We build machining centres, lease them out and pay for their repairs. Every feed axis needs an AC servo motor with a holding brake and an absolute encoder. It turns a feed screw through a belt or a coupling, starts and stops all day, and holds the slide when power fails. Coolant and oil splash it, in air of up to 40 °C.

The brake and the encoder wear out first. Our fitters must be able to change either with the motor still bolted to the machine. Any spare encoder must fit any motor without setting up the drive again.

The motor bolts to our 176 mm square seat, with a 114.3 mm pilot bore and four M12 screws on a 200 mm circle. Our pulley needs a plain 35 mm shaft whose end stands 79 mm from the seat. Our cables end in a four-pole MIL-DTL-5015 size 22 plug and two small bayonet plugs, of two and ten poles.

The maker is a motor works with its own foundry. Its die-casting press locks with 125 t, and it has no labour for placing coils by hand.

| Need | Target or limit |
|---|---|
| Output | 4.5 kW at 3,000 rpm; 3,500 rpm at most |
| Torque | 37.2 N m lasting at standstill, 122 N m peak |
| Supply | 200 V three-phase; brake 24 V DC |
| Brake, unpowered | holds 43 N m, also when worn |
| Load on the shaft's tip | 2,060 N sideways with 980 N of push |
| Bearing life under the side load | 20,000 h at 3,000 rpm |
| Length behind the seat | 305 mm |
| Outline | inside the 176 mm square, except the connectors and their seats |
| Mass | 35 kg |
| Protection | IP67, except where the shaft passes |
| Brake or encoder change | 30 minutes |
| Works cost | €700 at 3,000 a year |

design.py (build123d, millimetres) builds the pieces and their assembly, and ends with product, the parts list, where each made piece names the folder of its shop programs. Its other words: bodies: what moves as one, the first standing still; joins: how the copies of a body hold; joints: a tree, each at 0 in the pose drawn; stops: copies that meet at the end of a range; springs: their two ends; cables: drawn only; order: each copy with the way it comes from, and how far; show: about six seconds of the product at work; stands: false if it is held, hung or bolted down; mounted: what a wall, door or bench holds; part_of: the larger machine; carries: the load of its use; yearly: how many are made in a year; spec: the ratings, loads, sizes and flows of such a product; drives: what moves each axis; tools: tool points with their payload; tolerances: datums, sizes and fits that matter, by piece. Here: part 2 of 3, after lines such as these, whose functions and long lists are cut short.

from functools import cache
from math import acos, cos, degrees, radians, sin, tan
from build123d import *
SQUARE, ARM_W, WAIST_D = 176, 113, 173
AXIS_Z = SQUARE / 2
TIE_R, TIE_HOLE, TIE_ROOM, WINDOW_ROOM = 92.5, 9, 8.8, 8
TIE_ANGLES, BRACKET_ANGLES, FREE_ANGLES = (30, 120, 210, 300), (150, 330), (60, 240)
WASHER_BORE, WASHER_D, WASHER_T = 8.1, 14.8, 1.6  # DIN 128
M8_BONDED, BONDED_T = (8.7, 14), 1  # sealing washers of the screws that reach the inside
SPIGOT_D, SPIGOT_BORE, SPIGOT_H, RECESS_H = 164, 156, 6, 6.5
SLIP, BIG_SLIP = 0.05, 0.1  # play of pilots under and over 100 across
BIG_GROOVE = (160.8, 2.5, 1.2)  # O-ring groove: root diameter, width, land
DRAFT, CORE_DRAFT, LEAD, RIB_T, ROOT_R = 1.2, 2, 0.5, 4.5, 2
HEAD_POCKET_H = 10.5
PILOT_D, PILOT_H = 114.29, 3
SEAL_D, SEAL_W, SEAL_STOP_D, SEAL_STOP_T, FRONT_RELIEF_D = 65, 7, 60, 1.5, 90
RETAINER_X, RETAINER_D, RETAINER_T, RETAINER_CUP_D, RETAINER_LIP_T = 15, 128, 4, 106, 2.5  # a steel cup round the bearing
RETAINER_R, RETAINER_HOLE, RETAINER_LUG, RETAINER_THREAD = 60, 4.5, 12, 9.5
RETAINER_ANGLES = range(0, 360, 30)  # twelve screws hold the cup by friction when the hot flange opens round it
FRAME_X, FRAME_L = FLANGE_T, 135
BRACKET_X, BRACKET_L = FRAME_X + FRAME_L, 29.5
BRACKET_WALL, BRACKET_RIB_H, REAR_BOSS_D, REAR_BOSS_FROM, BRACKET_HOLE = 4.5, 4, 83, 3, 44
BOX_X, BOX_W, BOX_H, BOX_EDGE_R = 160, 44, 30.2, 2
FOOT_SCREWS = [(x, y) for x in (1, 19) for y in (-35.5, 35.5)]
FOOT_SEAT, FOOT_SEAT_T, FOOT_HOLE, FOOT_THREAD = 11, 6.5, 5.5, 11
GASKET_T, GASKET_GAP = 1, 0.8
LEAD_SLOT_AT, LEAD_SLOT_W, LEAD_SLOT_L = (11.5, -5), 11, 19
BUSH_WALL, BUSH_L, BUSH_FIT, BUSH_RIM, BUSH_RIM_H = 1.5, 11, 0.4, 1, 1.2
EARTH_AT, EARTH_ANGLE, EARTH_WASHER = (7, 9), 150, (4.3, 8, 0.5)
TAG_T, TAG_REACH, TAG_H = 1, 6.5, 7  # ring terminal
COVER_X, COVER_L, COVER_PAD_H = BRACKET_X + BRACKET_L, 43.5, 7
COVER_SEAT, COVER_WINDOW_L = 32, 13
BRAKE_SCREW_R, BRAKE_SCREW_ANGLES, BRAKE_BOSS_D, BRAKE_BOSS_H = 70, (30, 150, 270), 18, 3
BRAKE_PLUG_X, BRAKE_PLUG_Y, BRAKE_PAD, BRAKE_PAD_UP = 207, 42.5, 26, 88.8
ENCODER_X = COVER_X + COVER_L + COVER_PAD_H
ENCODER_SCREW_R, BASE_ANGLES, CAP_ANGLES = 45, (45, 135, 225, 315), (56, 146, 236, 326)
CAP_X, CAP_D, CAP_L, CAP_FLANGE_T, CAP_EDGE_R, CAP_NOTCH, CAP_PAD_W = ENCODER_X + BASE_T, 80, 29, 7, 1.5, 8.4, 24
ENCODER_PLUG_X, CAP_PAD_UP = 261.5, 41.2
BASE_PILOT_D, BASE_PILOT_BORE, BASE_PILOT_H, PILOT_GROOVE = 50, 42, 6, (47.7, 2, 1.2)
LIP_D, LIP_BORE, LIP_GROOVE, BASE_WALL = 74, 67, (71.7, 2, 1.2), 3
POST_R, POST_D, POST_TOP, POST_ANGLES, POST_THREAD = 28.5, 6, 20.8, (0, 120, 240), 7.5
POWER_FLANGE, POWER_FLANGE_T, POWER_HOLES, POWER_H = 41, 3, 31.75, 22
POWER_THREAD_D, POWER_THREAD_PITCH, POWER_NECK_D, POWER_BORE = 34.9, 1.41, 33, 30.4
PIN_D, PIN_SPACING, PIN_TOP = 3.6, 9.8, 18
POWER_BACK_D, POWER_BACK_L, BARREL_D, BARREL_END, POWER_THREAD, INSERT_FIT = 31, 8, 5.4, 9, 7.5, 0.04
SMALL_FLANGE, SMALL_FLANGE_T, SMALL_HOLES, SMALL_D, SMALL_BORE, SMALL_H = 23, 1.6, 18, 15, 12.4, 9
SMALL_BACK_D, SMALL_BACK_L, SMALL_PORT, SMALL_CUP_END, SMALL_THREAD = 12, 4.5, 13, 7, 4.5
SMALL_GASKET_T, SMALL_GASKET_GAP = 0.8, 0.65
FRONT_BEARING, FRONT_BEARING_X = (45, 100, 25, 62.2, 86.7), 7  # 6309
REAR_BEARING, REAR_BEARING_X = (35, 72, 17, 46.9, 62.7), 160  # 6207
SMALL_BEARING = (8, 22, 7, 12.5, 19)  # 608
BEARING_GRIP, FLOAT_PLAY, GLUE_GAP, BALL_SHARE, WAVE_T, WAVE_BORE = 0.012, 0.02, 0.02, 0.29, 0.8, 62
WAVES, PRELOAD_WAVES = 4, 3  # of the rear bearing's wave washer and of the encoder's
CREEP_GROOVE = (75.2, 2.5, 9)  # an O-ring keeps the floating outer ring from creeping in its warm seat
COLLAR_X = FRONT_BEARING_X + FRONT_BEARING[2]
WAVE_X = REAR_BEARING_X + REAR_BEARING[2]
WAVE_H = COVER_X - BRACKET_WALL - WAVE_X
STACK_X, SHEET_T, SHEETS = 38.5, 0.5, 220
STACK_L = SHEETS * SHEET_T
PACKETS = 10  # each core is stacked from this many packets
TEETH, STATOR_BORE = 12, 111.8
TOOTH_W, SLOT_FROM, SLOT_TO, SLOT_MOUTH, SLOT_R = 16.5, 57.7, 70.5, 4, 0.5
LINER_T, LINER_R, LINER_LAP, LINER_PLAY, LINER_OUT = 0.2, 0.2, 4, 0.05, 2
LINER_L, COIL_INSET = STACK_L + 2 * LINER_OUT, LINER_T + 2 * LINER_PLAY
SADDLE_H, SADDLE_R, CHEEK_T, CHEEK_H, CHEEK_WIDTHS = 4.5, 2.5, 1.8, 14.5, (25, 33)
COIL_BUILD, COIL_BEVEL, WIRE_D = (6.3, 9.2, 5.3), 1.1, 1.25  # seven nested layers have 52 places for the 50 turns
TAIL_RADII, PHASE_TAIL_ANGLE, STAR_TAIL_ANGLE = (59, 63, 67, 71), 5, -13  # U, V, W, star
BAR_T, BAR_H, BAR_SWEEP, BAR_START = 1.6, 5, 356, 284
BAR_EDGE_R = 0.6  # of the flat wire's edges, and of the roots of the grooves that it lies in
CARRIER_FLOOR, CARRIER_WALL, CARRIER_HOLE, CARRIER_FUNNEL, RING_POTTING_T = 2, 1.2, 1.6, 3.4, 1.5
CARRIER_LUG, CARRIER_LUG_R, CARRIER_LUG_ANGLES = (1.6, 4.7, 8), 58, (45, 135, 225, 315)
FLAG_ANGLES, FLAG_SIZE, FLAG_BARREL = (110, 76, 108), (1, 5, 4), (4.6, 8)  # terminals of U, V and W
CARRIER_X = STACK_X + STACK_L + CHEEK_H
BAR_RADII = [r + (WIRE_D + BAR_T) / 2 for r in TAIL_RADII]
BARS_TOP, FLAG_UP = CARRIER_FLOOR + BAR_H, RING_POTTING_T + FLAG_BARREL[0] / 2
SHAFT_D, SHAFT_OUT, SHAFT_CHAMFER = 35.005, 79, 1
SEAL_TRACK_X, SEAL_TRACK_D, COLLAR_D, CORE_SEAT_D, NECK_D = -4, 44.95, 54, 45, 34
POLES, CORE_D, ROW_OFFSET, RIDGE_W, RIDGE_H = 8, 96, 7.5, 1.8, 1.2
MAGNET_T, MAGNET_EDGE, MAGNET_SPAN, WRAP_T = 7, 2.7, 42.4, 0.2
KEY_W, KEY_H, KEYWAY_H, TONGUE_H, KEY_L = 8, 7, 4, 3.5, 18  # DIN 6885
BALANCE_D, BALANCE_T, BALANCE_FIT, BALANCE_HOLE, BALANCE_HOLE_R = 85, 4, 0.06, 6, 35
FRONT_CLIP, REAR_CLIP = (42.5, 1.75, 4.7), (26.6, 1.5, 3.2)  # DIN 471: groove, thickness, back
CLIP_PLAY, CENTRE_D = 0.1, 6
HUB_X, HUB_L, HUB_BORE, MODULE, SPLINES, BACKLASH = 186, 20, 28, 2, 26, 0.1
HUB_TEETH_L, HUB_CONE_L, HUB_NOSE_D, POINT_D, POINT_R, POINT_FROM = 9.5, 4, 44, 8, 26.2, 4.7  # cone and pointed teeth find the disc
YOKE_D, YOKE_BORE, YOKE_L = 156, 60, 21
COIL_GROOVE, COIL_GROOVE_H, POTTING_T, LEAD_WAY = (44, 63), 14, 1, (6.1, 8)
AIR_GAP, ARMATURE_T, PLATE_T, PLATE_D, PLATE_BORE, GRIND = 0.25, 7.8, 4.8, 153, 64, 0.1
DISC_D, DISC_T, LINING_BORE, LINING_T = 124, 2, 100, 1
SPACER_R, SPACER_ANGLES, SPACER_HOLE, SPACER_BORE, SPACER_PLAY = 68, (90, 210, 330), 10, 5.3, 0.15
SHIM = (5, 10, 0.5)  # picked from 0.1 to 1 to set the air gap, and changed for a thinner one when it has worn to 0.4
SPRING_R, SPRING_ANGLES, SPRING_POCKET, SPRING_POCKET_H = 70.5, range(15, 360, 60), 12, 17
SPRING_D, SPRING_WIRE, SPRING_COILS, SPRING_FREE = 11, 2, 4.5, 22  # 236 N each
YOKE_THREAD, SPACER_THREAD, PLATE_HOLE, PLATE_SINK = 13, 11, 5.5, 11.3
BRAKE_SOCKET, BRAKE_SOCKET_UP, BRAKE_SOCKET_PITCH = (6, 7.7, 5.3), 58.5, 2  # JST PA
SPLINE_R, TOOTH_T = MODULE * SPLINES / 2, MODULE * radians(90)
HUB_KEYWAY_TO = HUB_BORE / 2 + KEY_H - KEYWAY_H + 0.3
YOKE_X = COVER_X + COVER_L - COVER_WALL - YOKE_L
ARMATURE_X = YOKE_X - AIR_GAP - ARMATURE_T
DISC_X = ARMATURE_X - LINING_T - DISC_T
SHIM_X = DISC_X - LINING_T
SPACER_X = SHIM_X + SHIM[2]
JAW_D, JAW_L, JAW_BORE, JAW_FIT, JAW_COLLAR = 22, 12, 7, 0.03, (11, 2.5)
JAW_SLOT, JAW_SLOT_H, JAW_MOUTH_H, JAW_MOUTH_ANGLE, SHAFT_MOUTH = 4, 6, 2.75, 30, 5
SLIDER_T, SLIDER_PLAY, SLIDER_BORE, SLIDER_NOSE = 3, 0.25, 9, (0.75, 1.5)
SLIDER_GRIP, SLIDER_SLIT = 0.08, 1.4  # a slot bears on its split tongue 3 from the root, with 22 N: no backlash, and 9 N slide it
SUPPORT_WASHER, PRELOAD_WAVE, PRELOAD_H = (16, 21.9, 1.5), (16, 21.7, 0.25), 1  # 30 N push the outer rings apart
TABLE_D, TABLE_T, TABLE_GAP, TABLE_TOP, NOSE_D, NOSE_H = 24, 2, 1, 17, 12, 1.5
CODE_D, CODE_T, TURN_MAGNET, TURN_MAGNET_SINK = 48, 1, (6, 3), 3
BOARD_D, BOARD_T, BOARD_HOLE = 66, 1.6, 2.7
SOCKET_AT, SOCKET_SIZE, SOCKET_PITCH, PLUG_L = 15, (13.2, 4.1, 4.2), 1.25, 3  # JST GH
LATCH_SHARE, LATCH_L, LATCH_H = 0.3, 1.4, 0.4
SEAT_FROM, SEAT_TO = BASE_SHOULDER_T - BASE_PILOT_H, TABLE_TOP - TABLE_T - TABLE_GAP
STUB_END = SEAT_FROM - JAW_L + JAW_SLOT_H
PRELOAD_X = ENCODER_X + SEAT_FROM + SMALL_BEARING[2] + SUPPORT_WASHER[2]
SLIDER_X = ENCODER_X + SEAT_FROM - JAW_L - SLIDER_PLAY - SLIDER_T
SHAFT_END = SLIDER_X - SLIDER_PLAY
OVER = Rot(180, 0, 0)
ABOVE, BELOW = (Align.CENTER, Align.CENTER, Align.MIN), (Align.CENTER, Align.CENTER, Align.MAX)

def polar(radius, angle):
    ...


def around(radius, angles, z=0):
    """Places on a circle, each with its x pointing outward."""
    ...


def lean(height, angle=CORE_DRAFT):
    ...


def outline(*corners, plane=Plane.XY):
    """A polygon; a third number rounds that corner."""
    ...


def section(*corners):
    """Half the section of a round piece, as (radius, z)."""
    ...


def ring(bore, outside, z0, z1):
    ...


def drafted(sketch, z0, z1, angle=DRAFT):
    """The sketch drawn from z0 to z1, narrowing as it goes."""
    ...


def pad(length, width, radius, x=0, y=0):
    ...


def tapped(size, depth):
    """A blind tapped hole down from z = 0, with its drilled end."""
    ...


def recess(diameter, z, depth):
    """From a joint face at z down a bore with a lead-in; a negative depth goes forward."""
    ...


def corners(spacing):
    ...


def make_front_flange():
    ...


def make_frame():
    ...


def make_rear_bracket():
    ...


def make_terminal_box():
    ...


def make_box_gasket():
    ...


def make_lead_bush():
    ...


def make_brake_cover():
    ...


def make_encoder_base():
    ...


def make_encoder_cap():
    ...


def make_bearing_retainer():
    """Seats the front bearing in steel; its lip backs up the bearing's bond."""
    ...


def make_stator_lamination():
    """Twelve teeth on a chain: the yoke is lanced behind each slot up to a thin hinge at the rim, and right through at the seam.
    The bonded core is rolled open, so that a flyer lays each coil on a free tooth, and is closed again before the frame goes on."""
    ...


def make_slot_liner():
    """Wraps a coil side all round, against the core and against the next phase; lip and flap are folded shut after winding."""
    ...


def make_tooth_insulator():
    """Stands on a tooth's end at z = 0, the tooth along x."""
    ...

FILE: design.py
def make_coil(phase):
    """Fifty turns round a tooth along x, with a tail to its phase ring and one to the star ring."""
    width, length = TOOTH_W + 2 * COIL_INSET, STACK_L + 2 * SADDLE_H
    with BuildPart() as coil:
        for x, build in zip((SLOT_FROM + COIL_INSET, SLOT_TO - COIL_INSET - COIL_BEVEL, SLOT_TO - COIL_INSET), COIL_BUILD):
            with BuildSketch(Plane.YZ.offset(x)):
                RectangleRounded(width + 2 * build, length + 2 * build, SADDLE_R + build)
        loft(ruled=True)
        with BuildSketch(Plane.YZ):
            RectangleRounded(width, length, SADDLE_R)
        extrude(amount=SLOT_TO, mode=Mode.SUBTRACT)
        with BuildSketch(Plane.XY.offset(length / 2 + 1)):
            with Locations(polar(TAIL_RADII[phase], PHASE_TAIL_ANGLE), polar(TAIL_RADII[3], STAR_TAIL_ANGLE)):
                Circle(WIRE_D / 2)
        extrude(amount=CHEEK_H + BARS_TOP - SADDLE_H - 1)
    return coil.part


def tail_places():
    return [polar(TAIL_RADII[ring], k * 360 / TEETH + angle) for k in range(TEETH) for ring, angle in ((k % 3, PHASE_TAIL_ANGLE), (3, STAR_TAIL_ANGLE))]


def ring_grooves():
    return [(r - WIRE_D / 2 - SLIP, r + WIRE_D / 2 + BAR_T + SLIP) for r in TAIL_RADII]


def ring_trough():
    """The room above the rings that the potting fills."""
    grooves = ring_grooves()
    return ring(2 * grooves[0][0] - 0.2, 2 * grooves[-1][1] + 0.2, BARS_TOP, BARS_TOP + RING_POTTING_T)


def tail_funnel():
    top = CARRIER_FLOOR + BAR_EDGE_R
    with BuildPart() as funnel:
        revolve(section((0, 0), (CARRIER_FUNNEL / 2, 0), (CARRIER_HOLE / 2 + 0.1, CARRIER_FLOOR - 0.6), (CARRIER_HOLE / 2, top), (0, top)), Axis.Z)
    return funnel.part


def make_ring_carrier():
    grooves, top = ring_grooves(), BARS_TOP + RING_POTTING_T
    thick, wide, long = CARRIER_LUG
    with BuildPart() as carrier:
        revolve(section((grooves[0][0] - CARRIER_WALL - 0.2, 0), (grooves[-1][1] + CARRIER_WALL + 0.2, 0),
                        (grooves[-1][1] + CARRIER_WALL, top), (grooves[0][0] - CARRIER_WALL, top)), Axis.Z)
        revolve(ring_trough(), Axis.Z, mode=Mode.SUBTRACT)
        for inner, outer in grooves:
            revolve(section((inner, CARRIER_FLOOR, BAR_EDGE_R), (outer, CARRIER_FLOOR, BAR_EDGE_R), (outer + 0.05, BARS_TOP), (inner - 0.05, BARS_TOP)),
                    Axis.Z, mode=Mode.SUBTRACT)
        with Locations(*tail_places()):
            add(tail_funnel(), mode=Mode.SUBTRACT)
        with Locations(*around(CARRIER_LUG_R, CARRIER_LUG_ANGLES)):  # lugs enter between the insulators, and centre and clock it
            add(drafted(pad(thick, wide + 2 * lean(long, 1), 0.4), 0, -long, 1))
    return carrier.part


def flag_places(z):
    """Where the phase terminals stand, each against the inside of its ring."""
    return [around(r - (BAR_T + FLAG_SIZE[0]) / 2 - SLIP, [a], z)[0] for r, a in zip(BAR_RADII, FLAG_ANGLES)]


def make_ring_potting():  # it also runs down into the grooves
    with BuildPart() as potting:
        revolve(ring_trough(), Axis.Z)
        with Locations(*flag_places(BARS_TOP)):
            Box(*FLAG_SIZE[:2], RING_POTTING_T, align=ABOVE, mode=Mode.SUBTRACT)
    return potting.part


def make_bus_ring(number):
    with BuildPart() as bar:
        with BuildSketch(Plane.XZ):
            with Locations((BAR_RADII[number], BAR_H / 2)):
                RectangleRounded(BAR_T, BAR_H, BAR_EDGE_R)
        revolve(axis=Axis.Z, revolution_arc=BAR_SWEEP)
    return bar.part


# ================================================================ Rotor
def shaft_outline():
    """(radius, z) from the output end to the coupling's end."""
    def step(diameter, z0, z1, first=0, last=0):
        r = diameter / 2
        return ([(r - first, z0)] if first else []) + [(r, z0 + first), (r, z1 - last)] + ([(r - last, z1)] if last else [])

    front_clip, rear_clip = FRONT_BEARING_X - FRONT_CLIP[1] - CLIP_PLAY, HUB_X + HUB_L + REAR_CLIP[1] + CLIP_PLAY
    return (step(SHAFT_D, -SHAFT_OUT, SEAL_TRACK_X, SHAFT_CHAMFER) + step(SEAL_TRACK_D, SEAL_TRACK_X, front_clip, 1)
            + step(FRONT_CLIP[0], front_clip, FRONT_BEARING_X) + step(FRONT_BEARING[0] + BEARING_GRIP, FRONT_BEARING_X, COLLAR_X)
            + step(COLLAR_D, COLLAR_X, STACK_X - BALANCE_T) + step(CORE_SEAT_D, STACK_X - BALANCE_T, REAR_BEARING_X, 0, LEAD)
            + step(REAR_BEARING[0] + BEARING_GRIP, REAR_BEARING_X, WAVE_X, 0, (REAR_BEARING[0] + BEARING_GRIP - NECK_D) / 2)[:-1] + step(NECK_D, WAVE_X, HUB_X)
            + step(HUB_BORE - 0.03, HUB_X, HUB_X + HUB_L) + step(REAR_CLIP[0], HUB_X + HUB_L, rear_clip)
            + step(HUB_BORE - 0.03, rear_clip, SHAFT_END, 0, LEAD))


def make_shaft():
    centre = CENTRE_D / 2
    with BuildPart() as shaft:
        revolve(section((0, centre / tan(radians(30)) - SHAFT_OUT), (centre, -SHAFT_OUT), *shaft_outline(), (0, SHAFT_END)), Axis.Z)  # centre hole
        with Locations((0, 0, SHAFT_END)):  # the coupling's slot lies square to the keyway, which clocks the encoder to the magnets
            for width, depth in ((JAW_SLOT, JAW_SLOT_H), (SHAFT_MOUTH, JAW_MOUTH_H)):
                Box(width, HUB_BORE, depth, align=BELOW, mode=Mode.SUBTRACT)
        with BuildSketch(Plane.ZY.offset(KEYWAY_H - CORE_SEAT_D / 2)):  # keyway for the laminations' tongues
            SlotCenterPoint(((STACK_X + REAR_BEARING_X) / 2 + 0.25, 0), (STACK_X + 0.5, 0), KEY_W)
        extrude(amount=-KEY_H, mode=Mode.SUBTRACT)
        with BuildSketch(Plane.ZY.offset(KEYWAY_H - HUB_BORE / 2)):  # keyway of the brake's hub
            with Locations((HUB_X + HUB_L / 2, 0)):
                SlotOverall(KEY_L, KEY_W)
        extrude(amount=-KEY_H, mode=Mode.SUBTRACT)
    return shaft.part


def make_rotor_lamination():
    """The poles stand half the rows' offset from the tongue, so that turning a sheet over gives the second row."""
    with BuildPart() as sheet:
        with BuildSketch():
            Circle(CORE_D / 2)
            with PolarLocations(CORE_D / 2, POLES, start_angle=(360 / POLES + ROW_OFFSET) / 2):
                RectangleRounded(2 * RIDGE_H, RIDGE_W, 0.4)
            Circle((CORE_SEAT_D + SLIP) / 2, mode=Mode.SUBTRACT)
            with Locations((CORE_SEAT_D / 2, 0)):
                RectangleRounded(2 * TONGUE_H, KEY_W - SLIP, 0.5)
        extrude(amount=SHEET_T)
    return sheet.part


def make_magnet():
    seat, half = CORE_D / 2, MAGNET_SPAN / 2
    with BuildPart() as magnet:
        with BuildSketch():
            with BuildLine():
                ThreePointArc(polar(seat, -half), (seat, 0), polar(seat, half))
                ThreePointArc(polar(seat + MAGNET_EDGE, -half), (seat + MAGNET_T, 0), polar(seat + MAGNET_EDGE, half))
                for angle in (-half, half):
                    Line(polar(seat, angle), polar(seat + MAGNET_EDGE, angle))
            make_face()
        extrude(amount=STACK_L / 2, dir=(0, 0, 1))
    return magnet.part


def make_magnet_wrap():
    """A band drawn tight over the crowns of one row."""
    x, y = polar(CORE_D / 2 + MAGNET_EDGE, MAGNET_SPAN / 2)
    rise = CORE_D / 2 + MAGNET_T - x
    crown = (y ** 2 + rise ** 2) / (2 * rise)
    with BuildPart() as wrap:
        with BuildSketch():
            for radius, mode in ((crown + WRAP_T, Mode.ADD), (crown, Mode.SUBTRACT)):
                corner = CORE_D / 2 + MAGNET_T - crown + radius / cos(radians(180 / POLES))
                add(outline(*[(*polar(corner, k * 360 / POLES), radius) for k in range(POLES)]), mode=mode)
        extrude(amount=STACK_L / 2)
    return wrap.part


def make_ring(bore, outside, height):
    with BuildPart() as part:
        revolve(ring(bore, outside, 0, height), Axis.Z)
    return part.part


def make_balance_ring():
    bore = (CORE_SEAT_D - BALANCE_FIT) / 2
    with BuildPart() as balance:
        revolve(section((bore + LEAD, 0), (BALANCE_D / 2, 0), (BALANCE_D / 2, BALANCE_T), (bore, BALANCE_T), (bore, LEAD)), Axis.Z)
        with PolarLocations(BALANCE_HOLE_R, POLES):  # seats for balancing weights
            Hole(BALANCE_HOLE / 2)
    return balance.part


# ================================================================ Brake
def spline_points(tip, root, thickness):
    """Three or four points up an involute flank of the tooth on x, as (radius, angle)."""
    base, involute = SPLINE_R * cos(radians(20)), lambda a: tan(a) - a
    half = lambda r: degrees(thickness / 2 / SPLINE_R + involute(radians(20)) - involute(acos(min(base / r, 1))))
    start = max(root, base)
    return [(root, half(root))] * (root < base) + [(r, half(r)) for r in (start, (start + tip) / 2, tip)]


def spline_outline(tip, root, thickness):
    flank, step = spline_points(tip, root, thickness), 360 / SPLINES
    with BuildSketch() as shape:
        with BuildLine():
            for k in range(SPLINES):
                for way in (-1, 1):
                    points = [polar(r, k * step + way * a) for r, a in flank]
                    ThreePointArc(*points[-3:])
                    if len(points) > 3:
                        Line(*points[:2])
                ThreePointArc(*[polar(tip, k * step + way * flank[-1][1]) for way in (-1, 0, 1)])
                ThreePointArc(*[polar(root, k * step + a) for a in (flank[0][1], step / 2, step - flank[0][1])])
        make_face()
    return shape.sketch


def hub_outline():
    """(radius, z) of its blank, from the nose to the front face."""
    nose, tip = HUB_NOSE_D / 2, SPLINE_R + MODULE
    return [(nose - 1, HUB_L), (nose, HUB_L - 1), (nose, HUB_TEETH_L + HUB_CONE_L), (tip, HUB_TEETH_L), (tip, 0)]


def make_brake_hub():
    *nose, (tip, _), _ = hub_outline()
    with BuildPart() as hub:
        extrude(spline_outline(tip, SPLINE_R - 1.25 * MODULE, TOOTH_T - BACKLASH), HUB_L, dir=(0, 0, 1))
        revolve(section(*recess(HUB_BORE, 0, HUB_L), *nose, (2 * tip - HUB_NOSE_D / 2, HUB_TEETH_L - HUB_CONE_L), (2 * tip - HUB_NOSE_D / 2, 0)),
                Axis.Z, mode=Mode.INTERSECT)
        with BuildPart(mode=Mode.PRIVATE) as funnel:
            revolve(section((0, POINT_FROM), (POINT_D / 2, POINT_FROM + POINT_D / 2 / tan(radians(30))), (POINT_D / 2, HUB_L), (0, HUB_L)), Axis.Z)
        for place in PolarLocations(POINT_R, SPLINES, start_angle=180 / SPLINES):  # a funnel into each gap points the teeth
            add(place * funnel.part, mode=Mode.SUBTRACT)
        Box(HUB_KEYWAY_TO, KEY_W, HUB_L, align=(Align.MIN, Align.CENTER, Align.MIN), mode=Mode.SUBTRACT)
    return hub.part


def disc_spline():
    return spline_outline(SPLINE_R + 1.15 * MODULE, SPLINE_R - 0.7 * MODULE, TOOTH_T)


def make_brake_disc():
    with BuildPart() as disc:
        with BuildSketch():
            Circle(DISC_D / 2)
            add(disc_spline(), mode=Mode.SUBTRACT)
        extrude(amount=DISC_T)
    return disc.part


def make_magnet_body():
    with BuildPart() as yoke:
        outside = (YOKE_D - BIG_SLIP) / 2
        revolve(section((YOKE_BORE / 2, 0), (outside, 0), (outside, YOKE_L - LEAD), (outside - LEAD, YOKE_L), (YOKE_BORE / 2, YOKE_L)), Axis.Z)
        revolve(ring(2 * COIL_GROOVE[0], 2 * COIL_GROOVE[1], 0, COIL_GROOVE_H), Axis.Z, mode=Mode.SUBTRACT)
        with BuildSketch():
            with Locations(*around(SPRING_R, SPRING_ANGLES)):
                Circle(SPRING_POCKET / 2)
        extrude(amount=SPRING_POCKET_H, mode=Mode.SUBTRACT)
        with BuildSketch():  # way of the coil's leads and seat of their socket, under the receptacle
            with Locations((BRAKE_PLUG_Y, BRAKE_PLUG_Y - LEAD_WAY[0])):
                Rectangle(LEAD_WAY[0], YOKE_D / 2, align=(Align.CENTER, Align.MIN))
        extrude(amount=LEAD_WAY[1], mode=Mode.SUBTRACT)
        with Locations(*around(BRAKE_SCREW_R, BRAKE_SCREW_ANGLES, YOKE_L)):
            add(tapped(8, YOKE_THREAD), mode=Mode.SUBTRACT)
        with Locations(*[p * OVER for p in around(SPACER_R, SPACER_ANGLES)]):
            add(tapped(5, SPACER_THREAD), mode=Mode.SUBTRACT)
    return yoke.part


def make_brake_armature():
    with BuildPart() as armature:
        with BuildSketch():
            Circle(PLATE_D / 2)
            Circle(YOKE_BORE / 2, mode=Mode.SUBTRACT)
        extrude(amount=ARMATURE_T)
        with Locations(*around(SPACER_R, SPACER_ANGLES)):  # it slides on the spacers
            Hole(SPACER_HOLE / 2)
    return armature.part


def make_brake_plate():
    with BuildPart() as plate:
        revolve(ring(PLATE_BORE, PLATE_D, 0, PLATE_T), Axis.Z)
        with Locations(*[p * OVER for p in around(SPACER_R, SPACER_ANGLES)]):
            CounterSinkHole(PLATE_HOLE / 2, PLATE_SINK / 2, counter_sink_angle=90)
    return plate.part


def make_brake_spacer():
    return make_ring(SPACER_BORE, SPACER_HOLE - SPACER_PLAY, YOKE_X - SPACER_X)


def make_brake_spring():
    return make_ring(SPRING_D - 2 * SPRING_WIRE, SPRING_D, SPRING_POCKET_H + AIR_GAP)


# ================================================================ Coupling and encoder works
def make_coupling_hub():
    collar, collar_h = JAW_COLLAR[0] / 2, JAW_COLLAR[1]
    with BuildPart() as jaw:
        revolve(section((JAW_BORE / 2 + 0.3, 0), (collar, 0), (collar, collar_h), (JAW_D / 2, collar_h), (JAW_D / 2, JAW_L),
                        (JAW_BORE / 2, JAW_L), (JAW_BORE / 2, 0.3)), Axis.Z)
        flank = [(JAW_SLOT / 2, JAW_L - JAW_SLOT_H), (JAW_SLOT / 2, JAW_L - JAW_MOUTH_H), (JAW_SLOT / 2 + lean(JAW_MOUTH_H, JAW_MOUTH_ANGLE), JAW_L)]
        extrude(outline(*flank, *[(-y, z) for y, z in flank[::-1]], plane=Plane.YZ), JAW_D, both=True, mode=Mode.SUBTRACT)  # its flared mouth finds the tongue
    return jaw.part


def make_coupling_slider():
    slit, flank, tip, (nose_w, nose_h) = SLIDER_SLIT / 2, (JAW_SLOT + SLIDER_GRIP) / 2, JAW_SLOT_H - 0.2, SLIDER_NOSE
    with BuildPart() as tongue:
        extrude(outline((slit, 0), (flank, 0), (flank, tip - nose_h), (flank - nose_w, tip), (slit + 0.05, tip), plane=Plane.YZ), JAW_D / 2, both=True)
        mirror(about=Plane.XZ)
    with BuildPart() as slider:
        Box(JAW_D, JAW_D, SLIDER_T, align=ABOVE)
        with Locations(Pos(0, 0, SLIDER_T) * Rot(0, 0, 90), OVER):
            add(tongue.part)
        revolve(section((SLIDER_BORE / 2 + 0.1, -JAW_SLOT_H), (JAW_D / 2 - 0.1, -JAW_SLOT_H), (JAW_D / 2, 0), (JAW_D / 2 - 0.2, SLIDER_T + JAW_SLOT_H),
                        (SLIDER_BORE / 2 + 0.2, SLIDER_T + JAW_SLOT_H), (SLIDER_BORE / 2, 0)), Axis.Z, mode=Mode.INTERSECT)
    return slider.part


def spindle_outline():
    stub, journal = (JAW_BORE + JAW_FIT) / 2, (SMALL_BEARING[0] - GLUE_GAP) / 2
    collar, nose = JAW_COLLAR[0] / 2, (NOSE_D - SLIP) / 2
    return [(stub - LEAD, STUB_END), (stub, STUB_END + LEAD), (stub, SEAT_FROM), (journal, SEAT_FROM), (journal, SEAT_TO), (collar, SEAT_TO), (collar, TABLE_TOP - TABLE_T),
            (TABLE_D / 2, TABLE_TOP - TABLE_T), (TABLE_D / 2, TABLE_TOP), (nose, TABLE_TOP), (nose, TABLE_TOP + NOSE_H - 0.3), (nose - 0.3, TABLE_TOP + NOSE_H)]


def make_encoder_spindle():
    top, pocket = TABLE_TOP + NOSE_H, (TURN_MAGNET[0] + SLIP) / 2
    with BuildPart() as spindle:
        revolve(section((0, STUB_END), *spindle_outline(), (pocket, top), (pocket, top - TURN_MAGNET_SINK), (0, top - TURN_MAGNET_SINK)), Axis.Z)
    return spindle.part


def make_encoder_board():
    with BuildPart() as board:
        with BuildSketch():
            Circle(BOARD_D / 2)
            with Locations(*around(POST_R, POST_ANGLES)):
                Circle(BOARD_HOLE / 2, mode=Mode.SUBTRACT)
        extrude(amount=BOARD_T)
    return board.part


# ================================================================ Bought parts
def make_socket_screw(size, length):
    head, key = {2.5: (4.5, 2), 3: (5.5, 2.5), 4: (7, 3), 5: (8.5, 4), 8: (13, 6)}[size]
    r, tip = size / 2, min(0.12 * size, 0.6)
    with BuildPart() as screw:
        revolve(section((0, -length), (r - tip, -length), (r, tip - length), (r, 0), (head / 2, 0), (head / 2, 0.9 * size),
                        (head / 2 - 0.09 * size, size), (0, size)), Axis.Z)
        with BuildSketch(Plane.XY.offset(size)):
            RegularPolygon(key / 2, 6, major_radius=False)
        extrude(amount=-0.55 * size, mode=Mode.SUBTRACT)
    return screw.part


def make_pan_screw(size, length):
    head, height = {2.5: (5, 2.1), 3: (5.6, 2.4), 4: (8, 3.1)}[size]
    r, tip = size / 2, 0.12 * size
    with BuildPart() as screw:
        revolve(section((0, -length), (r - tip, -length), (r, tip - length), (r, 0), (head / 2, 0), (head / 2, height, 0.55 * height), (0, height)), Axis.Z)
        with BuildSketch(Plane.XY.offset(height)):
            with PolarLocations(0, 2, angular_range=180):
                Rectangle(0.5 * head, 0.12 * head)
        extrude(amount=-0.6 * height, mode=Mode.SUBTRACT)
    return screw.part


def make_countersunk_screw(size, length):
    r, head = size / 2, 1.12 * size
    with BuildPart() as screw:
        revolve(section((0, -length), (r - 0.6, -length), (r, 0.6 - length), (r, r - head), (head, 0), (0, 0)), Axis.Z)
        with BuildSketch():
            RegularPolygon(0.3 * size, 6, major_radius=False)
        extrude(amount=-0.44 * size, mode=Mode.SUBTRACT)
    return screw.part


def make_inner_ring(sizes):
    bore, outside, width, land, _ = sizes
    edge = width / 20
    with BuildPart() as inner:
        revolve(section((bore / 2, 0, edge), (land / 2, 0), (land / 2, width), (bore / 2, width, edge)), Axis.Z)
        with Locations((0, 0, width / 2)):
            Torus((bore + outside) / 4, BALL_SHARE * (outside - bore) / 2 + 0.02, mode=Mode.SUBTRACT)
    return inner.part


def make_outer_ring(sizes):
    """With its shields and the balls behind them."""
    bore, outside, width, land, lip = sizes
    edge, shield, pitch = width / 20, land / 2 + 0.05, (bore + outside) / 4
    with BuildPart() as outer:
        revolve(section((shield, edge), (lip / 2, edge), (lip / 2, 0), (outside / 2, 0, edge), (outside / 2, width, edge),
                        (lip / 2, width), (lip / 2, width - edge), (shield, width - edge)), Axis.Z)
        with Locations((0, 0, width / 2)):
            Torus(pitch, BALL_SHARE * (outside - bore) / 2)
    return outer.part


def make_o_ring(recess_d, groove, cord):
    """Stretched on to its groove, and squeezed from both sides."""
    with BuildPart() as seal:
        Torus((recess_d + groove[0]) / 4, cord / 2)
    return seal.part


def make_lip_seal():
    """Its open side faces the machine's oil."""
    outside, lip = SEAL_D / 2 + 0.1, SEAL_TRACK_D / 2 - 0.3
    with BuildPart() as seal:
        revolve(section((outside - 2, 0), (outside, 0), (outside, SEAL_W - 0.6), (outside - 0.6, SEAL_W), (lip + 2, SEAL_W), (lip + 2, SEAL_W - 2),
                        (lip, 2.5), (lip + 1.5, 1), (lip + 3.5, 1), (lip + 3.5, SEAL_W - 2), (outside - 2, SEAL_W - 2)), Axis.Z)
    return seal.part


def make_lock_washer():
    """Pressed flat under its screw."""
    with BuildPart() as washer:
        revolve(ring(WASHER_BORE, WASHER_D, 0, WASHER_T), Axis.Z)
        Box(WASHER_D, 0.8, 2 * WASHER_T, align=(Align.MAX, Align.CENTER, Align.CENTER), mode=Mode.SUBTRACT)
    return washer.part


def make_circlip(groove, thickness, back):
    with BuildPart() as clip:
        with BuildSketch():
            with Locations((-back / 4, 0)):
                Circle(groove / 2 + 0.75 * back)
            with Locations(*around(groove / 2 + 0.65 * back, (-9, 9))):
                Circle(0.65 * back)
                Circle(0.28 * back, mode=Mode.SUBTRACT)
            Circle(groove / 2, mode=Mode.SUBTRACT)
            Rectangle(groove, 1.5, align=(Align.MIN, Align.CENTER), mode=Mode.SUBTRACT)
        extrude(amount=thickness)
    return clip.part


def make_wave_washer(bore, outside, thickness, gap, waves):
    """Its waves are drawn 0.2 higher than their gap."""
    width, rise = (outside - bore) / 2, gap + 0.2 - thickness
    with BuildPart() as wave:
        for angle in [k * 30 / waves for k in range(13)]:
            middle = (*polar((bore + width) / 2, angle), thickness / 2 - 0.1 + rise * sin(radians(waves * angle / 2)) ** 2)
            with BuildSketch(Plane(middle, x_dir=(*polar(1, angle), 0), z_dir=(*polar(1, angle + 90), 0))):
                Rectangle(width, thickness)
        loft()
    with BuildPart() as washer:
        with PolarLocations(0, waves):
            add(wave.part)
    return washer.part


def make_key():
    with BuildPart() as key:
        with BuildSketch():
            SlotOverall(KEY_L, KEY_W)
        extrude(amount=KEY_H)
    return key.part


def flange_plate(width, spacing, hole, bore):
    with BuildSketch() as plate:
        RectangleRounded(width, width, (width - spacing) / 2)
        Circle(bore / 2, mode=Mode.SUBTRACT)
        with Locations(*corners(spacing)):
            Circle(hole / 2, mode=Mode.SUBTRACT)
    return plate.sketch


def make_flange_gasket(width, spacing, hole, bore, thickness):
    with BuildPart() as gasket:
        extrude(flange_plate(width, spacing, hole, bore), thickness)
    return gasket.part


def make_power_receptacle():
    crest, neck, bore, start = POWER_THREAD_D / 2, POWER_NECK_D / 2, POWER_BORE / 2, POWER_FLANGE_T + 1.5
    thread = [(r, start + (k + f) * POWER_THREAD_PITCH) for k in range(11) for r, f in ((neck + 0.2, 0), (crest, 0.4), (crest, 0.6))]
    with BuildPart() as shell:
        extrude(flange_plate(POWER_FLANGE, POWER_HOLES, 3.2, POWER_BORE), POWER_FLANGE_T)
        revolve(section((bore - 2, -POWER_BACK_L), (POWER_BACK_D / 2, -POWER_BACK_L), (POWER_BACK_D / 2, 1), (neck, 1), *thread,
                        (neck, start + 11 * POWER_THREAD_PITCH), (neck, POWER_H, 0.4), (bore, POWER_H), (bore, POWER_FLANGE_T), (bore - 2, POWER_FLANGE_T)), Axis.Z)
        with Locations((-bore, 0, POWER_FLANGE_T)):  # key
            Box(2, 2.4, POWER_H - POWER_FLANGE_T - 1.5, align=ABOVE)
    return shell.part


def make_insert(diameter, z0, z1, pins, pin_d):
    with BuildPart() as insert:
        with BuildSketch(Plane.XY.offset(z0)):
            Circle(diameter / 2)
            with Locations(*pins):
                Circle(pin_d / 2, mode=Mode.SUBTRACT)
        extrude(amount=z1 - z0)
    return insert.part


def make_power_pin():
    r = PIN_D / 2
    with BuildPart() as pin:
        revolve(section((0, -BARREL_END), (BARREL_D / 2, -BARREL_END), (BARREL_D / 2, -POWER_BACK_L), (r, -POWER_BACK_L), (r, PIN_TOP, r - 0.1), (0, PIN_TOP)), Axis.Z)
    return pin.part


def make_small_receptacle(pins, pin_d):
    r, bore = SMALL_D / 2, SMALL_BORE / 2
    with BuildPart() as shell:
        extrude(flange_plate(SMALL_FLANGE, SMALL_HOLES, 2.7, SMALL_BACK_D - 1), SMALL_FLANGE_T)
        revolve(section((0, -SMALL_BACK_L), (SMALL_BACK_D / 2, -SMALL_BACK_L), (SMALL_BACK_D / 2, 1), (r, 1), (r, SMALL_H, 0.4),
                        (bore, SMALL_H), (bore, SMALL_FLANGE_T), (0, SMALL_FLANGE_T)), Axis.Z)
        for side in (-1, 1):  # bayonet tracks
            with BuildSketch(Plane.XZ.offset(side * (r - 0.7))):
                Polygon((-4, SMALL_H + 1), (-1, SMALL_H + 1), (1, SMALL_H - 3), (3.5, SMALL_H - 3.5), (3.5, SMALL_H - 5.5), (-0.5, SMALL_H - 5), align=None)
            extrude(amount=2, dir=(0, -side, 0), mode=Mode.SUBTRACT)
        with BuildSketch(Plane.XY.offset(-SMALL_CUP_END)):
            with Locations(*pins):
                Circle(pin_d / 2)
        extrude(amount=SMALL_CUP_END + SMALL_H - 2.5)
    return shell.part


def make_earth_terminal():
    with BuildPart() as lug:
        with BuildSketch():
            Circle(4)
            Rectangle(TAG_REACH, 5, align=(Align.MIN, Align.CENTER))
            Circle(2.15, mode=Mode.SUBTRACT)
        extrude(amount=TAG_T)
        with BuildSketch():
            with Locations((TAG_REACH, 0)):
                Circle(2.4)
        extrude(amount=TAG_H)
    return lug.part

def make_phase_terminal():
    """Its flag reaches down beside a ring whose edge lies at z = 0."""
    thick, wide, reach = FLAG_SIZE
    with BuildPart() as terminal:
        with Locations((0, 0, -reach)):
            Box(thick, wide, reach + FLAG_UP, align=ABOVE)
        with Locations((0, 0, FLAG_UP + 0.1)):
            Cylinder(FLAG_BARREL[0] / 2, FLAG_BARREL[1], rotation=(90, 0, 0))
    return terminal.part


def make_socket(width, depth, height):
    with BuildPart() as socket:
        Box(width, depth, height, align=ABOVE)
        with Locations((0, 1.1, height / 2)):
            Box(width - 2, depth, height - 1.6, mode=Mode.SUBTRACT)
        with Locations((0, 0, height)):  # window of the latch
            Box(LATCH_SHARE * width + 0.4, LATCH_L + 0.1, 2, mode=Mode.SUBTRACT)
    return socket.part


def make_plug(width, depth, height):
    with BuildPart() as plug:
        with Locations((0, (1.1 + PLUG_L) / 2, height / 2)):
            Box(width - 2, depth + PLUG_L - 1.1, height - 1.6)
        top = height - 0.8
        extrude(outline((-LATCH_L / 2, top), (LATCH_L / 2, top), (LATCH_L / 2, top + LATCH_H), plane=Plane.YZ), LATCH_SHARE * width / 2, both=True)
    return plug.part


# ================================================================ Places
def station(x, angle=0, radius=0):
    """On the shaft's axis, or this far from it, x behind the mounting face; z points to the rear."""
    return Plane((x, 0, AXIS_Z), x_dir=(0, 1, 0), z_dir=(1, 0, 0)).location * Rot(0, 0, angle) * Pos(radius, 0, 0)


def point(x, angle=0, radius=0):
    return list(station(x, angle, radius).position)


def groove_middle(groove):
    return groove[2] + groove[1] / 2


TOOTH_ANGLES = [k * 360 / TEETH for k in range(TEETH)]
ROWS = [(STACK_X, ROW_OFFSET / 2), (STACK_X + STACK_L / 2, -ROW_OFFSET / 2)]
MAGNET_PLACES = [(x, a + k * 360 / POLES) for x, a in ROWS for k in range(POLES)]
BOX = Pos(BOX_X, 0, SQUARE)
POWER = BOX * Pos(0, 0, BOX_H + GASKET_GAP)
BRAKE_PLUG = Pos(BRAKE_PLUG_X, BRAKE_PLUG_Y, AXIS_Z + BRAKE_PAD_UP + SMALL_GASKET_GAP)
ENCODER_PLUG = Pos(ENCODER_PLUG_X, 0, AXIS_Z + CAP_PAD_UP + SMALL_GASKET_GAP)
BOARD_TOP = ENCODER_X + POST_TOP + BOARD_T
SOCKET = station(BOARD_TOP, 180) * Pos(0, SOCKET_AT)
COIL_SOCKET = station(YOKE_X + LEAD_WAY[1]) * Pos(BRAKE_PLUG_Y, BRAKE_SOCKET_UP) * Rot(0, 180, 0)
FLAGS = [station(CARRIER_X) * place for place in flag_places(BARS_TOP)]
EARTH = BOX * Pos(*EARTH_AT) * Rot(0, 0, EARTH_ANGLE)
BRAKE_PINS = [(-2, 0), (2, 0)]
ENCODER_PINS = [((k - (n - 1) / 2) * 2.4, y) for n, y in ((3, -2.4), (4, 0), (3, 2.4)) for k in range(n)]

if __name__ == "__main__":
    stator_sheet, rotor_sheet, liner, insulator, magnet = make_stator_lamination(), make_rotor_lamination(), make_slot_liner(), make_tooth_insulator(), make_magnet()
    coil_u, coil_v, coil_w = (make_coil(phase) for phase in range(3))
    wrap, balance_ring, flag, spring, spacer = make_magnet_wrap(), make_balance_ring(), make_phase_terminal(), make_brake_spring(), make_brake_spacer()
    lining, washer = make_ring(LINING_BORE, DISC_D, LINING_T), make_lock_washer()
    m8_bonded, shim, support_washer = make_ring(*M8_BONDED, BONDED_T), make_ring(*SHIM), make_ring(*SUPPORT_WASHER)
    big_seal, small_inner, small_outer = make_o_ring(SPIGOT_D, BIG_GROOVE, 2), make_inner_ring(SMALL_BEARING), make_outer_ring(SMALL_BEARING)
    m8x20, m8x25, m8x45, m8x80 = (make_socket_screw(8, length) for length in (20, 25, 45, 80))
    m5x16, m4x16, m4x12, m3x10, m25x6 = (make_socket_screw(*sizes) for sizes in ((5, 16), (4, 16), (4, 12), (3, 10), (2.5, 6)))
    cap_screw, board_screw, plate_screw, power_pin = make_pan_screw(3, 12), make_pan_screw(2.5, 8), make_countersunk_screw(5, 25), make_power_pin()
    small_gasket = make_flange_gasket(SMALL_FLANGE, SMALL_HOLES, 2.7, SMALL_PORT, SMALL_GASKET_T)
    m8_seats = ([station(HEAD_POCKET_H, a, TIE_R) * OVER for a in TIE_ANGLES], [station(COVER_X, a, TIE_R) for a in BRACKET_ANGLES],
                [station(COVER_X + COVER_SEAT, a, TIE_R) for a in TIE_ANGLES])
    brake_seats = [station(COVER_X + COVER_L + BRAKE_BOSS_H, a, BRAKE_SCREW_R) for a in BRAKE_SCREW_ANGLES]
    small_seats = [station(ENCODER_X + z) for z in (SEAT_FROM, SEAT_TO - SMALL_BEARING[2])]
    on_washer, on_bonded = Pos(0, 0, WASHER_T), Pos(0, 0, BONDED_T)
    assembly = Compound(children=[
        station(0) * make_front_flange(),  # Front flange-1
        station(FRAME_X) * make_frame(),  # Frame-1
        station(BRACKET_X) * make_rear_bracket(),  # Rear bracket-1
        station(COVER_X) * make_brake_cover(),  # Brake cover-1
        BOX * make_terminal_box(),  # Terminal box-1
        station(ENCODER_X) * make_encoder_base(),  # Encoder base-1
        station(CAP_X) * make_encoder_cap(),  # Encoder cap-1
        *[station(STACK_X + k * SHEET_T) * stator_sheet for k in range(SHEETS)],  # Stator lamination
        *[station(STACK_X - LINER_OUT, a) * liner for a in TOOTH_ANGLES],  # Slot liner
        *[station(STACK_X + STACK_L + LINER_OUT, a) * OVER * liner for a in TOOTH_ANGLES],  # Slot liner
        *[station(STACK_X, a) * OVER * insulator for a in TOOTH_ANGLES],  # Tooth insulator
        *[station(STACK_X + STACK_L, a) * insulator for a in TOOTH_ANGLES],  # Tooth insulator
        *[station(STACK_X + STACK_L / 2, a) * coil_u for a in TOOTH_ANGLES[0::3]],  # Coil U
        *[station(STACK_X + STACK_L / 2, a) * coil_v for a in TOOTH_ANGLES[1::3]],  # Coil V
        *[station(STACK_X + STACK_L / 2, a) * coil_w for a in TOOTH_ANGLES[2::3]],  # Coil W
        station(CARRIER_X) * make_ring_carrier(),  # Ring carrier-1
        station(CARRIER_X + CARRIER_FLOOR, BAR_START) * make_bus_ring(0),  # Bus ring U-1
        station(CARRIER_X + CARRIER_FLOOR, BAR_START) * make_bus_ring(1),  # Bus ring V-1
        station(CARRIER_X + CARRIER_FLOOR, BAR_START) * make_bus_ring(2),  # Bus ring W-1
        station(CARRIER_X + CARRIER_FLOOR, BAR_START) * make_bus_ring(3),  # Star ring-1
        *[place * flag for place in FLAGS],  # Phase terminal
        station(CARRIER_X) * make_ring_potting(),  # Ring potting-1
        station(0) * make_shaft(),  # Shaft-1
        *[station(STACK_X + k * SHEET_T) * rotor_sheet for k in range(SHEETS // 2)],  # Rotor lamination
        *[station(STACK_X + (k + 1) * SHEET_T) * OVER * rotor_sheet for k in range(SHEETS // 2, SHEETS)],  # Rotor lamination
        *[station(x, a) * magnet for x, a in MAGNET_PLACES],  # Rotor magnet
        *[station(x, a) * wrap for x, a in ROWS],  # Magnet wrap
        *[station(x) * balance_ring for x in (STACK_X - BALANCE_T, STACK_X + STACK_L)],  # Balance ring
        station(FRONT_BEARING_X) * make_inner_ring(FRONT_BEARING),  # Front bearing inner ring-1
        station(FRONT_BEARING_X) * make_outer_ring(FRONT_BEARING),  # Front bearing outer ring-1
        station(REAR_BEARING_X) * make_inner_ring(REAR_BEARING),  # Rear bearing inner ring-1
        station(REAR_BEARING_X) * make_outer_ring(REAR_BEARING),  # Rear bearing outer ring-1
        station(FRONT_BEARING_X - FRONT_CLIP[1]) * make_circlip(*FRONT_CLIP),  # Bearing circlip-1
        station(0) * make_bearing_retainer(),  # Bearing retainer-1
        station(WAVE_X) * make_wave_washer(WAVE_BORE, REAR_BEARING[1] - 1, WAVE_T, WAVE_H, WAVES),  # Wave washer-1
        station(BRACKET_X + REAR_BOSS_FROM + groove_middle(CREEP_GROOVE)) * make_o_ring(REAR_BEARING[1], CREEP_GROOVE, 2),  # Bearing O-ring-1
        station(-PILOT_H) * make_lip_seal(),  # Shaft seal-1
        station(HUB_X + HUB_L / 2, 0, HUB_BORE / 2 - KEYWAY_H) * Rot(0, 90, 0) * make_key(),  # Hub key-1
        station(HUB_X) * make_brake_hub(),  # Brake hub-1
        station(HUB_X + HUB_L, 180) * make_circlip(*REAR_CLIP),  # Hub circlip-1
        station(YOKE_X) * make_magnet_body(),  # Brake magnet body-1
        station(YOKE_X + POTTING_T + LEAD) * make_ring(2 * COIL_GROOVE[0] + 1, 2 * COIL_GROOVE[1] - 1, COIL_GROOVE_H - POTTING_T - LEAD),  # Brake coil-1
        station(YOKE_X + LEAD) * make_ring(2 * COIL_GROOVE[0], 2 * COIL_GROOVE[1], POTTING_T),  # Brake potting-1
        COIL_SOCKET * make_socket(*BRAKE_SOCKET),  # Brake socket-1
        COIL_SOCKET * make_plug(*BRAKE_SOCKET),  # Brake plug-1
        *[station(YOKE_X - AIR_GAP, a, SPRING_R) * spring for a in SPRING_ANGLES],  # Brake spring
        station(ARMATURE_X) * make_brake_armature(),  # Brake armature-1
        station(DISC_X) * make_brake_disc(),  # Brake disc-1
        *[station(x) * lining for x in (SHIM_X, DISC_X + DISC_T)],  # Brake lining
        *[station(SPACER_X, a, SPACER_R) * spacer for a in SPACER_ANGLES],  # Brake spacer
        *[station(SHIM_X, a, SPACER_R) * shim for a in SPACER_ANGLES],  # Brake shim
        station(SHIM_X - PLATE_T) * make_brake_plate(),  # Brake plate-1
        station(SLIDER_X, 90) * make_coupling_slider(),  # Coupling slider-1
        station(ENCODER_X + SEAT_FROM) * OVER * make_coupling_hub(),  # Coupling hub-1
        station(ENCODER_X) * make_encoder_spindle(),  # Encoder spindle-1
        *[seat * small_inner for seat in small_seats],  # Encoder bearing inner ring
        *[seat * small_outer for seat in small_seats],  # Encoder bearing outer ring
        *[station(x) * support_washer for x in (PRELOAD_X - SUPPORT_WASHER[2], PRELOAD_X + PRELOAD_H)],  # Support washer
        station(PRELOAD_X) * make_wave_washer(*PRELOAD_WAVE, PRELOAD_H, PRELOAD_WAVES),  # Encoder wave washer-1
        station(ENCODER_X + TABLE_TOP) * make_ring(NOSE_D, CODE_D, CODE_T),  # Code disc-1
        station(ENCODER_X + TABLE_TOP + NOSE_H - TURN_MAGNET_SINK) * make_ring(0, *TURN_MAGNET),  # Turn magnet-1
        station(ENCODER_X + POST_TOP) * make_encoder_board(),  # Encoder board-1
        SOCKET * make_socket(*SOCKET_SIZE),  # Board socket-1
        SOCKET * make_plug(*SOCKET_SIZE),  # Board plug-1
        *[station(x + way * groove_middle(BIG_GROOVE)) * big_seal for x, way in ((FRAME_X, 1), (BRACKET_X, -1), (COVER_X, 1))],  # Housing O-ring
        station(ENCODER_X - groove_middle(PILOT_GROOVE)) * make_o_ring(BASE_PILOT_D, PILOT_GROOVE, 1.5),  # Base O-ring-1
        station(CAP_X + groove_middle(LIP_GROOVE)) * make_o_ring(LIP_D, LIP_GROOVE, 1.5),  # Cap O-ring-1
        BOX * Pos(*LEAD_SLOT_AT) * make_lead_bush(),  # Lead bush-1
        BOX * make_box_gasket(),  # Box gasket-1
        POWER * Pos(0, 0, -GASKET_GAP) * make_flange_gasket(POWER_FLANGE, POWER_HOLES, 3.2, POWER_BACK_D + 0.5, GASKET_T),  # Power gasket-1
        POWER * make_power_receptacle(),  # Power receptacle-1
        POWER * make_insert(POWER_BORE - 4 + INSERT_FIT, -POWER_BACK_L, POWER_FLANGE_T, corners(PIN_SPACING), PIN_D - INSERT_FIT),  # Power insert-1
        *[POWER * Pos(*c) * power_pin for c in corners(PIN_SPACING)],  # Power pin
        EARTH * make_earth_terminal(),  # Earth terminal-1
        *[plug * Pos(0, 0, -SMALL_GASKET_GAP) * small_gasket for plug in (BRAKE_PLUG, ENCODER_PLUG)],  # Receptacle gasket
        BRAKE_PLUG * make_small_receptacle(BRAKE_PINS, 1.6),  # Brake receptacle-1
        ENCODER_PLUG * make_small_receptacle(ENCODER_PINS, 1),  # Encoder receptacle-1
        *[seat * washer for seats in m8_seats for seat in seats],  # Washer
        *[seat * on_washer * m8x25 for seat in m8_seats[0]],  # Flange screw
        *[seat * on_washer * m8x45 for seat in m8_seats[1]],  # Bracket screw
        *[seat * on_washer * m8x80 for seat in m8_seats[2]],  # Cover screw
        *[seat * m8_bonded for seat in brake_seats],  # Brake screw washer
        *[seat * on_bonded * m8x20 for seat in brake_seats],  # Brake screw
        *[station(RETAINER_X + RETAINER_T, a, RETAINER_R) * m4x12 for a in RETAINER_ANGLES],  # Retainer screw
        *[station(SHIM_X - PLATE_T + 0.05, a, SPACER_R) * OVER * plate_screw for a in SPACER_ANGLES],  # Plate screw
        *[BOX * Pos(x, y, FOOT_SEAT_T) * m5x16 for x, y in FOOT_SCREWS],  # Box screw
        EARTH * Pos(0, 0, TAG_T) * make_ring(*EARTH_WASHER),  # Earth washer-1
        EARTH * Pos(0, 0, TAG_T + EARTH_WASHER[2]) * make_socket_screw(4, 8),  # Earth screw-1
        *[POWER * Pos(*c, POWER_FLANGE_T) * m3x10 for c in corners(POWER_HOLES)],  # Power screw
        *[plug * Pos(*c, SMALL_FLANGE_T) * m25x6 for plug in (BRAKE_PLUG, ENCODER_PLUG) for c in corners(SMALL_HOLES)],  # Receptacle screw
        *[station(CAP_X, a, ENCODER_SCREW_R) * m4x16 for a in BASE_ANGLES],  # Base screw
        *[station(CAP_X + CAP_FLANGE_T, a, ENCODER_SCREW_R) * cap_screw for a in CAP_ANGLES],  # Cap screw
        *[station(BOARD_TOP, a, POST_R) * board_screw for a in POST_ANGLES],  # Board screw
    ])


# ================================================================ The product
def copies(name, first, last=None):
    """Copies 1 to first, or first to last."""
    return [f"{name}-{k}" for k in (range(first, last + 1) if last else range(1, first + 1))]


def made(name, material, finish, **more):
    return {name: {"folder": name.lower().replace(" ", "_"), "material": material, "finish": finish, **more}}


def bought(name, what, finish=None, material=None, grams=None, **more):
    known = {"finish": finish, "material": material, "grams": grams}
    return {name: {"bought": what, **{k: v for k, v in known.items() if v}, **more}}


def put(names, way=None, travel=30):
    names = [names] if isinstance(names, str) else names
    return {"put": names, "from": way, "travel": travel} if way else {"put": names}


def stacked(names):
    return [put(names[0]), *[put(name, REAR, 1) for name in names[1:]]]


def core(name, sheets):
    """Sheets are stacked to packets, and packets to the core."""
    count = len(sheets) // PACKETS
    packets = [group(f"{name} packet {k + 1}", *stacked(sheets[k * count:(k + 1) * count])) for k in range(PACKETS)]
    return [*packets, group(name, *stacked([f"@{packet['group']}" for packet in packets]))]


def in_place(names, how):
    return {"put": names, "in_place": how}


def group(name, *steps):
    return {"group": name, "steps": list(steps)}


def lead(diameter, finish, *stops):
    return {"d": diameter, "finish": finish, "through": [["housing", list(at), list(way)] for at, way in stops]}


def laid(points, way):
    """Stops of a lead that sets out this way, runs smoothly through the points and rises into a pin."""
    legs = [(b - a).normalized() for a, b in zip(points, points[1:])]
    rise = Vector(UP) / 2
    return zip(points, [way or legs[0] + rise, *[a + b for a, b in zip(legs, legs[1:])], legs[-1] + rise])


def slack(loop, pin):
    """A turn round the terminal box: it lets the receptacle be lifted 25 mm and tipped, to snap the pins in or out."""
    return [*[(BOX * Pos(*at)).position for at in loop], (POWER * Pos(*pin, -BARREL_END)).position]


def phase_lead(number, row, loop, pin, finish):
    """From its ring's terminal in one short bend up through the bush."""
    way = 1 if FLAG_ANGLES[number] < 90 else -1
    barrel = (FLAGS[number] * Pos(0, way * FLAG_BARREL[1] / 2, FLAG_UP + 0.1)).position
    bush = (LEAD_SLOT_AT[0] + (LEAD_SLOT_W - LEAD_D) / 2 - BUSH_WALL, LEAD_SLOT_AT[1] + row * LEAD_PITCH, -BUSH_L)
    return lead(LEAD_D, finish, (barrel, (0, *polar(way, FLAG_ANGLES[number] + 90))), *laid(slack([bush, *loop], pin), UP))


def earth_lead(loop, pin):
    """It has more slack than the lead of U, and pulls tight after it."""
    return lead(LEAD_D, "green plastic", *laid([(EARTH * Pos(TAG_REACH, 0, TAG_H)).position, *slack(loop, pin)], None))


def coil_plug(side, along):
    return (COIL_SOCKET * Pos(side * BRAKE_SOCKET_PITCH / 2, along, BRAKE_SOCKET[2] / 2)).position


def coil_lead(side):
    """From the brake's coil to the foot of its socket."""
    foot = coil_plug(side, -BRAKE_SOCKET[1] / 2)
    return lead(PIGTAIL_D, "yellow rubber", ((foot.X, foot.Y, AXIS_Z + ((COIL_GROOVE[1] - 0.5) ** 2 - foot.Y ** 2) ** 0.5), UP), (foot, UP))


def pigtail(side, pin):
    """Looped in the port, and long enough to push the plug home before the receptacle goes on."""
    plug, cup = coil_plug(side, BRAKE_SOCKET[1] / 2 + PLUG_L), (BRAKE_PLUG * Pos(*pin, -SMALL_CUP_END)).position
    loop = [(BRAKE_PLUG * Pos(side * x, side * y, z)).position for x, y, z in PIGTAIL_LOOP]
    return lead(PIGTAIL_D, "yellow rubber", *laid([plug, *loop, cup], None))


def encoder_core(pin, number, finish):
    """Down behind the board and up into the plug, so that the cap can be laid aside."""
    x, y, z = (SOCKET * Pos((3.5 - number) * SOCKET_PITCH, SOCKET_SIZE[1] / 2 + PLUG_L, SOCKET_SIZE[2] / 2)).position
    return lead(0.9, finish, ((ENCODER_PLUG * Pos(*pin, -SMALL_CUP_END)).position, DOWN), ((x + 2 * CORE_BEND, y, AXIS_Z + SOCKET_AT), DOWN),
                ((x + 2 * CORE_BEND, y, z), DOWN), ((x + CORE_BEND, y, z - CORE_BEND), FRONT), ((x, y, z), UP))


FRONT, REAR, UP, DOWN = [-1, 0, 0], [1, 0, 0], [0, 0, 1], [0, 0, -1]
BLACK, CASTING, DIE_CASTING, SHEET_STEEL = "#1f201e paint", "aluminium A356", "aluminium A380", "electrical steel M400-50A"
POWER_NAME = "box receptacle MIL-DTL-5015 CA3102E22-22P-F80, 4 snap-in crimp pins size 8, 500 V 46 A"
WINDING = "enamelled copper winding wire 1.25 mm class F, 50 turns in layers"
STATOR_SHEETS, ROTOR_SHEETS, MAGNETS = copies("Stator lamination", SHEETS), copies("Rotor lamination", SHEETS), copies("Rotor magnet", 2 * POLES)
COILS = [f"Coil {'UVW'[k % 3]}-{k // 3 + 1}" for k in range(TEETH)]
BUS_RINGS = ["Bus ring U-1", "Bus ring V-1", "Bus ring W-1", "Star ring-1"]
PIN_EARTH, PIN_U, PIN_W, PIN_V = corners(PIN_SPACING)  # D, A, C and B of insert 22-22, lettered clockwise from the key
FLAG_NAMES, LINERS = copies("Phase terminal", 3), copies("Slot liner", 2 * TEETH)
LEAD_D, LEAD_PITCH, CORE_BEND = 3.6, 4.4, 3.5
PIGTAIL_D, PIGTAIL_LOOP = 1.3, [(5, -2.5, -17.5), (3.5, -2, -8.5), (-3, 4, -10), (-3, 4.5, -17.5), (-0.5, -1, -19.5), (1.5, -4, -16)]
LOOP_U = [(10.6, -5.5, -1.8), (8.4, -7.1, 1.5), (-5.3, -15.1, 7.9), (-11.5, -12.3, 13.6), (-12.2, -4.9, 18.4)]
LOOP_V = [(11.5, -5.5, 4), (2.5, -11, 9), (-10, -9.5, 7.5), (-15.5, -2, 7.5), (-14.5, 6, 10.5), (-8, 10, 14.5)]
LOOP_W = [(11.9, -9.1, -2.3), (-0.1, -15.4, 9), (-8.9, -9.1, 13.3), (-11.1, 6.4, 8), (-2.9, 15, 7.7), (6.1, 14.3, 11.7), (10, 6.1, 16.9)]
LOOP_EARTH = [(14, 2.5, 6.5), (15, -6.5, 5.5), (9.5, -13.5, 7), (2.5, -14.5, 12)]

product = {
    "name": "AC servo motor 4.5 kW with brake and absolute encoder",
    "yearly": 3000,
    "part_of": "feed axis of a machine tool",
    "stands": False,
    "mounted": ["Front flange-1"],
    "pieces": {
        **made("Front flange", CASTING, BLACK),
        **made("Frame", "aluminium 6063-T6", BLACK),
        **made("Rear bracket", CASTING, BLACK),
        **made("Brake cover", CASTING, BLACK),
        **made("Terminal box", DIE_CASTING, BLACK),
        **made("Encoder base", DIE_CASTING, BLACK),
        **made("Encoder cap", DIE_CASTING, BLACK),
        **made("Stator lamination", SHEET_STEEL, "steel"),
        **made("Slot liner", "PET", "white plastic"),
        **made("Tooth insulator", "PBT-GF30 V0", "#e3d5b0 plastic"),
        **made("Ring carrier", "PBT-GF30 V0", "#e3d5b0 plastic"),
        **made("Bus ring U", "copper", "copper"),
        **made("Bus ring V", "copper", "copper"),
        **made("Bus ring W", "copper", "copper"),
        **made("Star ring", "copper", "copper"),
        **made("Shaft", "steel C45", "steel"),
        **made("Rotor lamination", SHEET_STEEL, "steel"),
        **made("Balance ring", "stainless steel 304", "stainless steel"),
        **made("Bearing retainer", "structural steel S355", "zinc steel"),
        **made("Brake hub", "steel C45", "steel"),
        **made("Brake magnet body", "mild steel S235", "zinc steel"),
        **made("Brake spring", "spring steel", "steel"),
        **made("Brake armature", "mild steel S235", "steel"),
        **made("Brake disc", "stainless steel 304", "stainless steel"),
        **made("Brake spacer", "stainless steel 303", "stainless steel"),
        **made("Brake plate", "mild steel S235", "steel"),
        **made("Coupling hub", "stainless steel 303", "stainless steel"),
        **made("Coupling slider", "PEEK", "black plastic"),
        **made("Encoder spindle", "stainless steel 303", "stainless steel"),
        **made("Encoder board", "FR4", "green"),
        **made("Box gasket", "rubber NBR", "black rubber"),
        **made("Lead bush", "rubber NBR", "black rubber"),
        **bought("Coil U", WINDING, "copper", "copper", 160),
        **bought("Coil V", WINDING, "copper", "copper", 160),
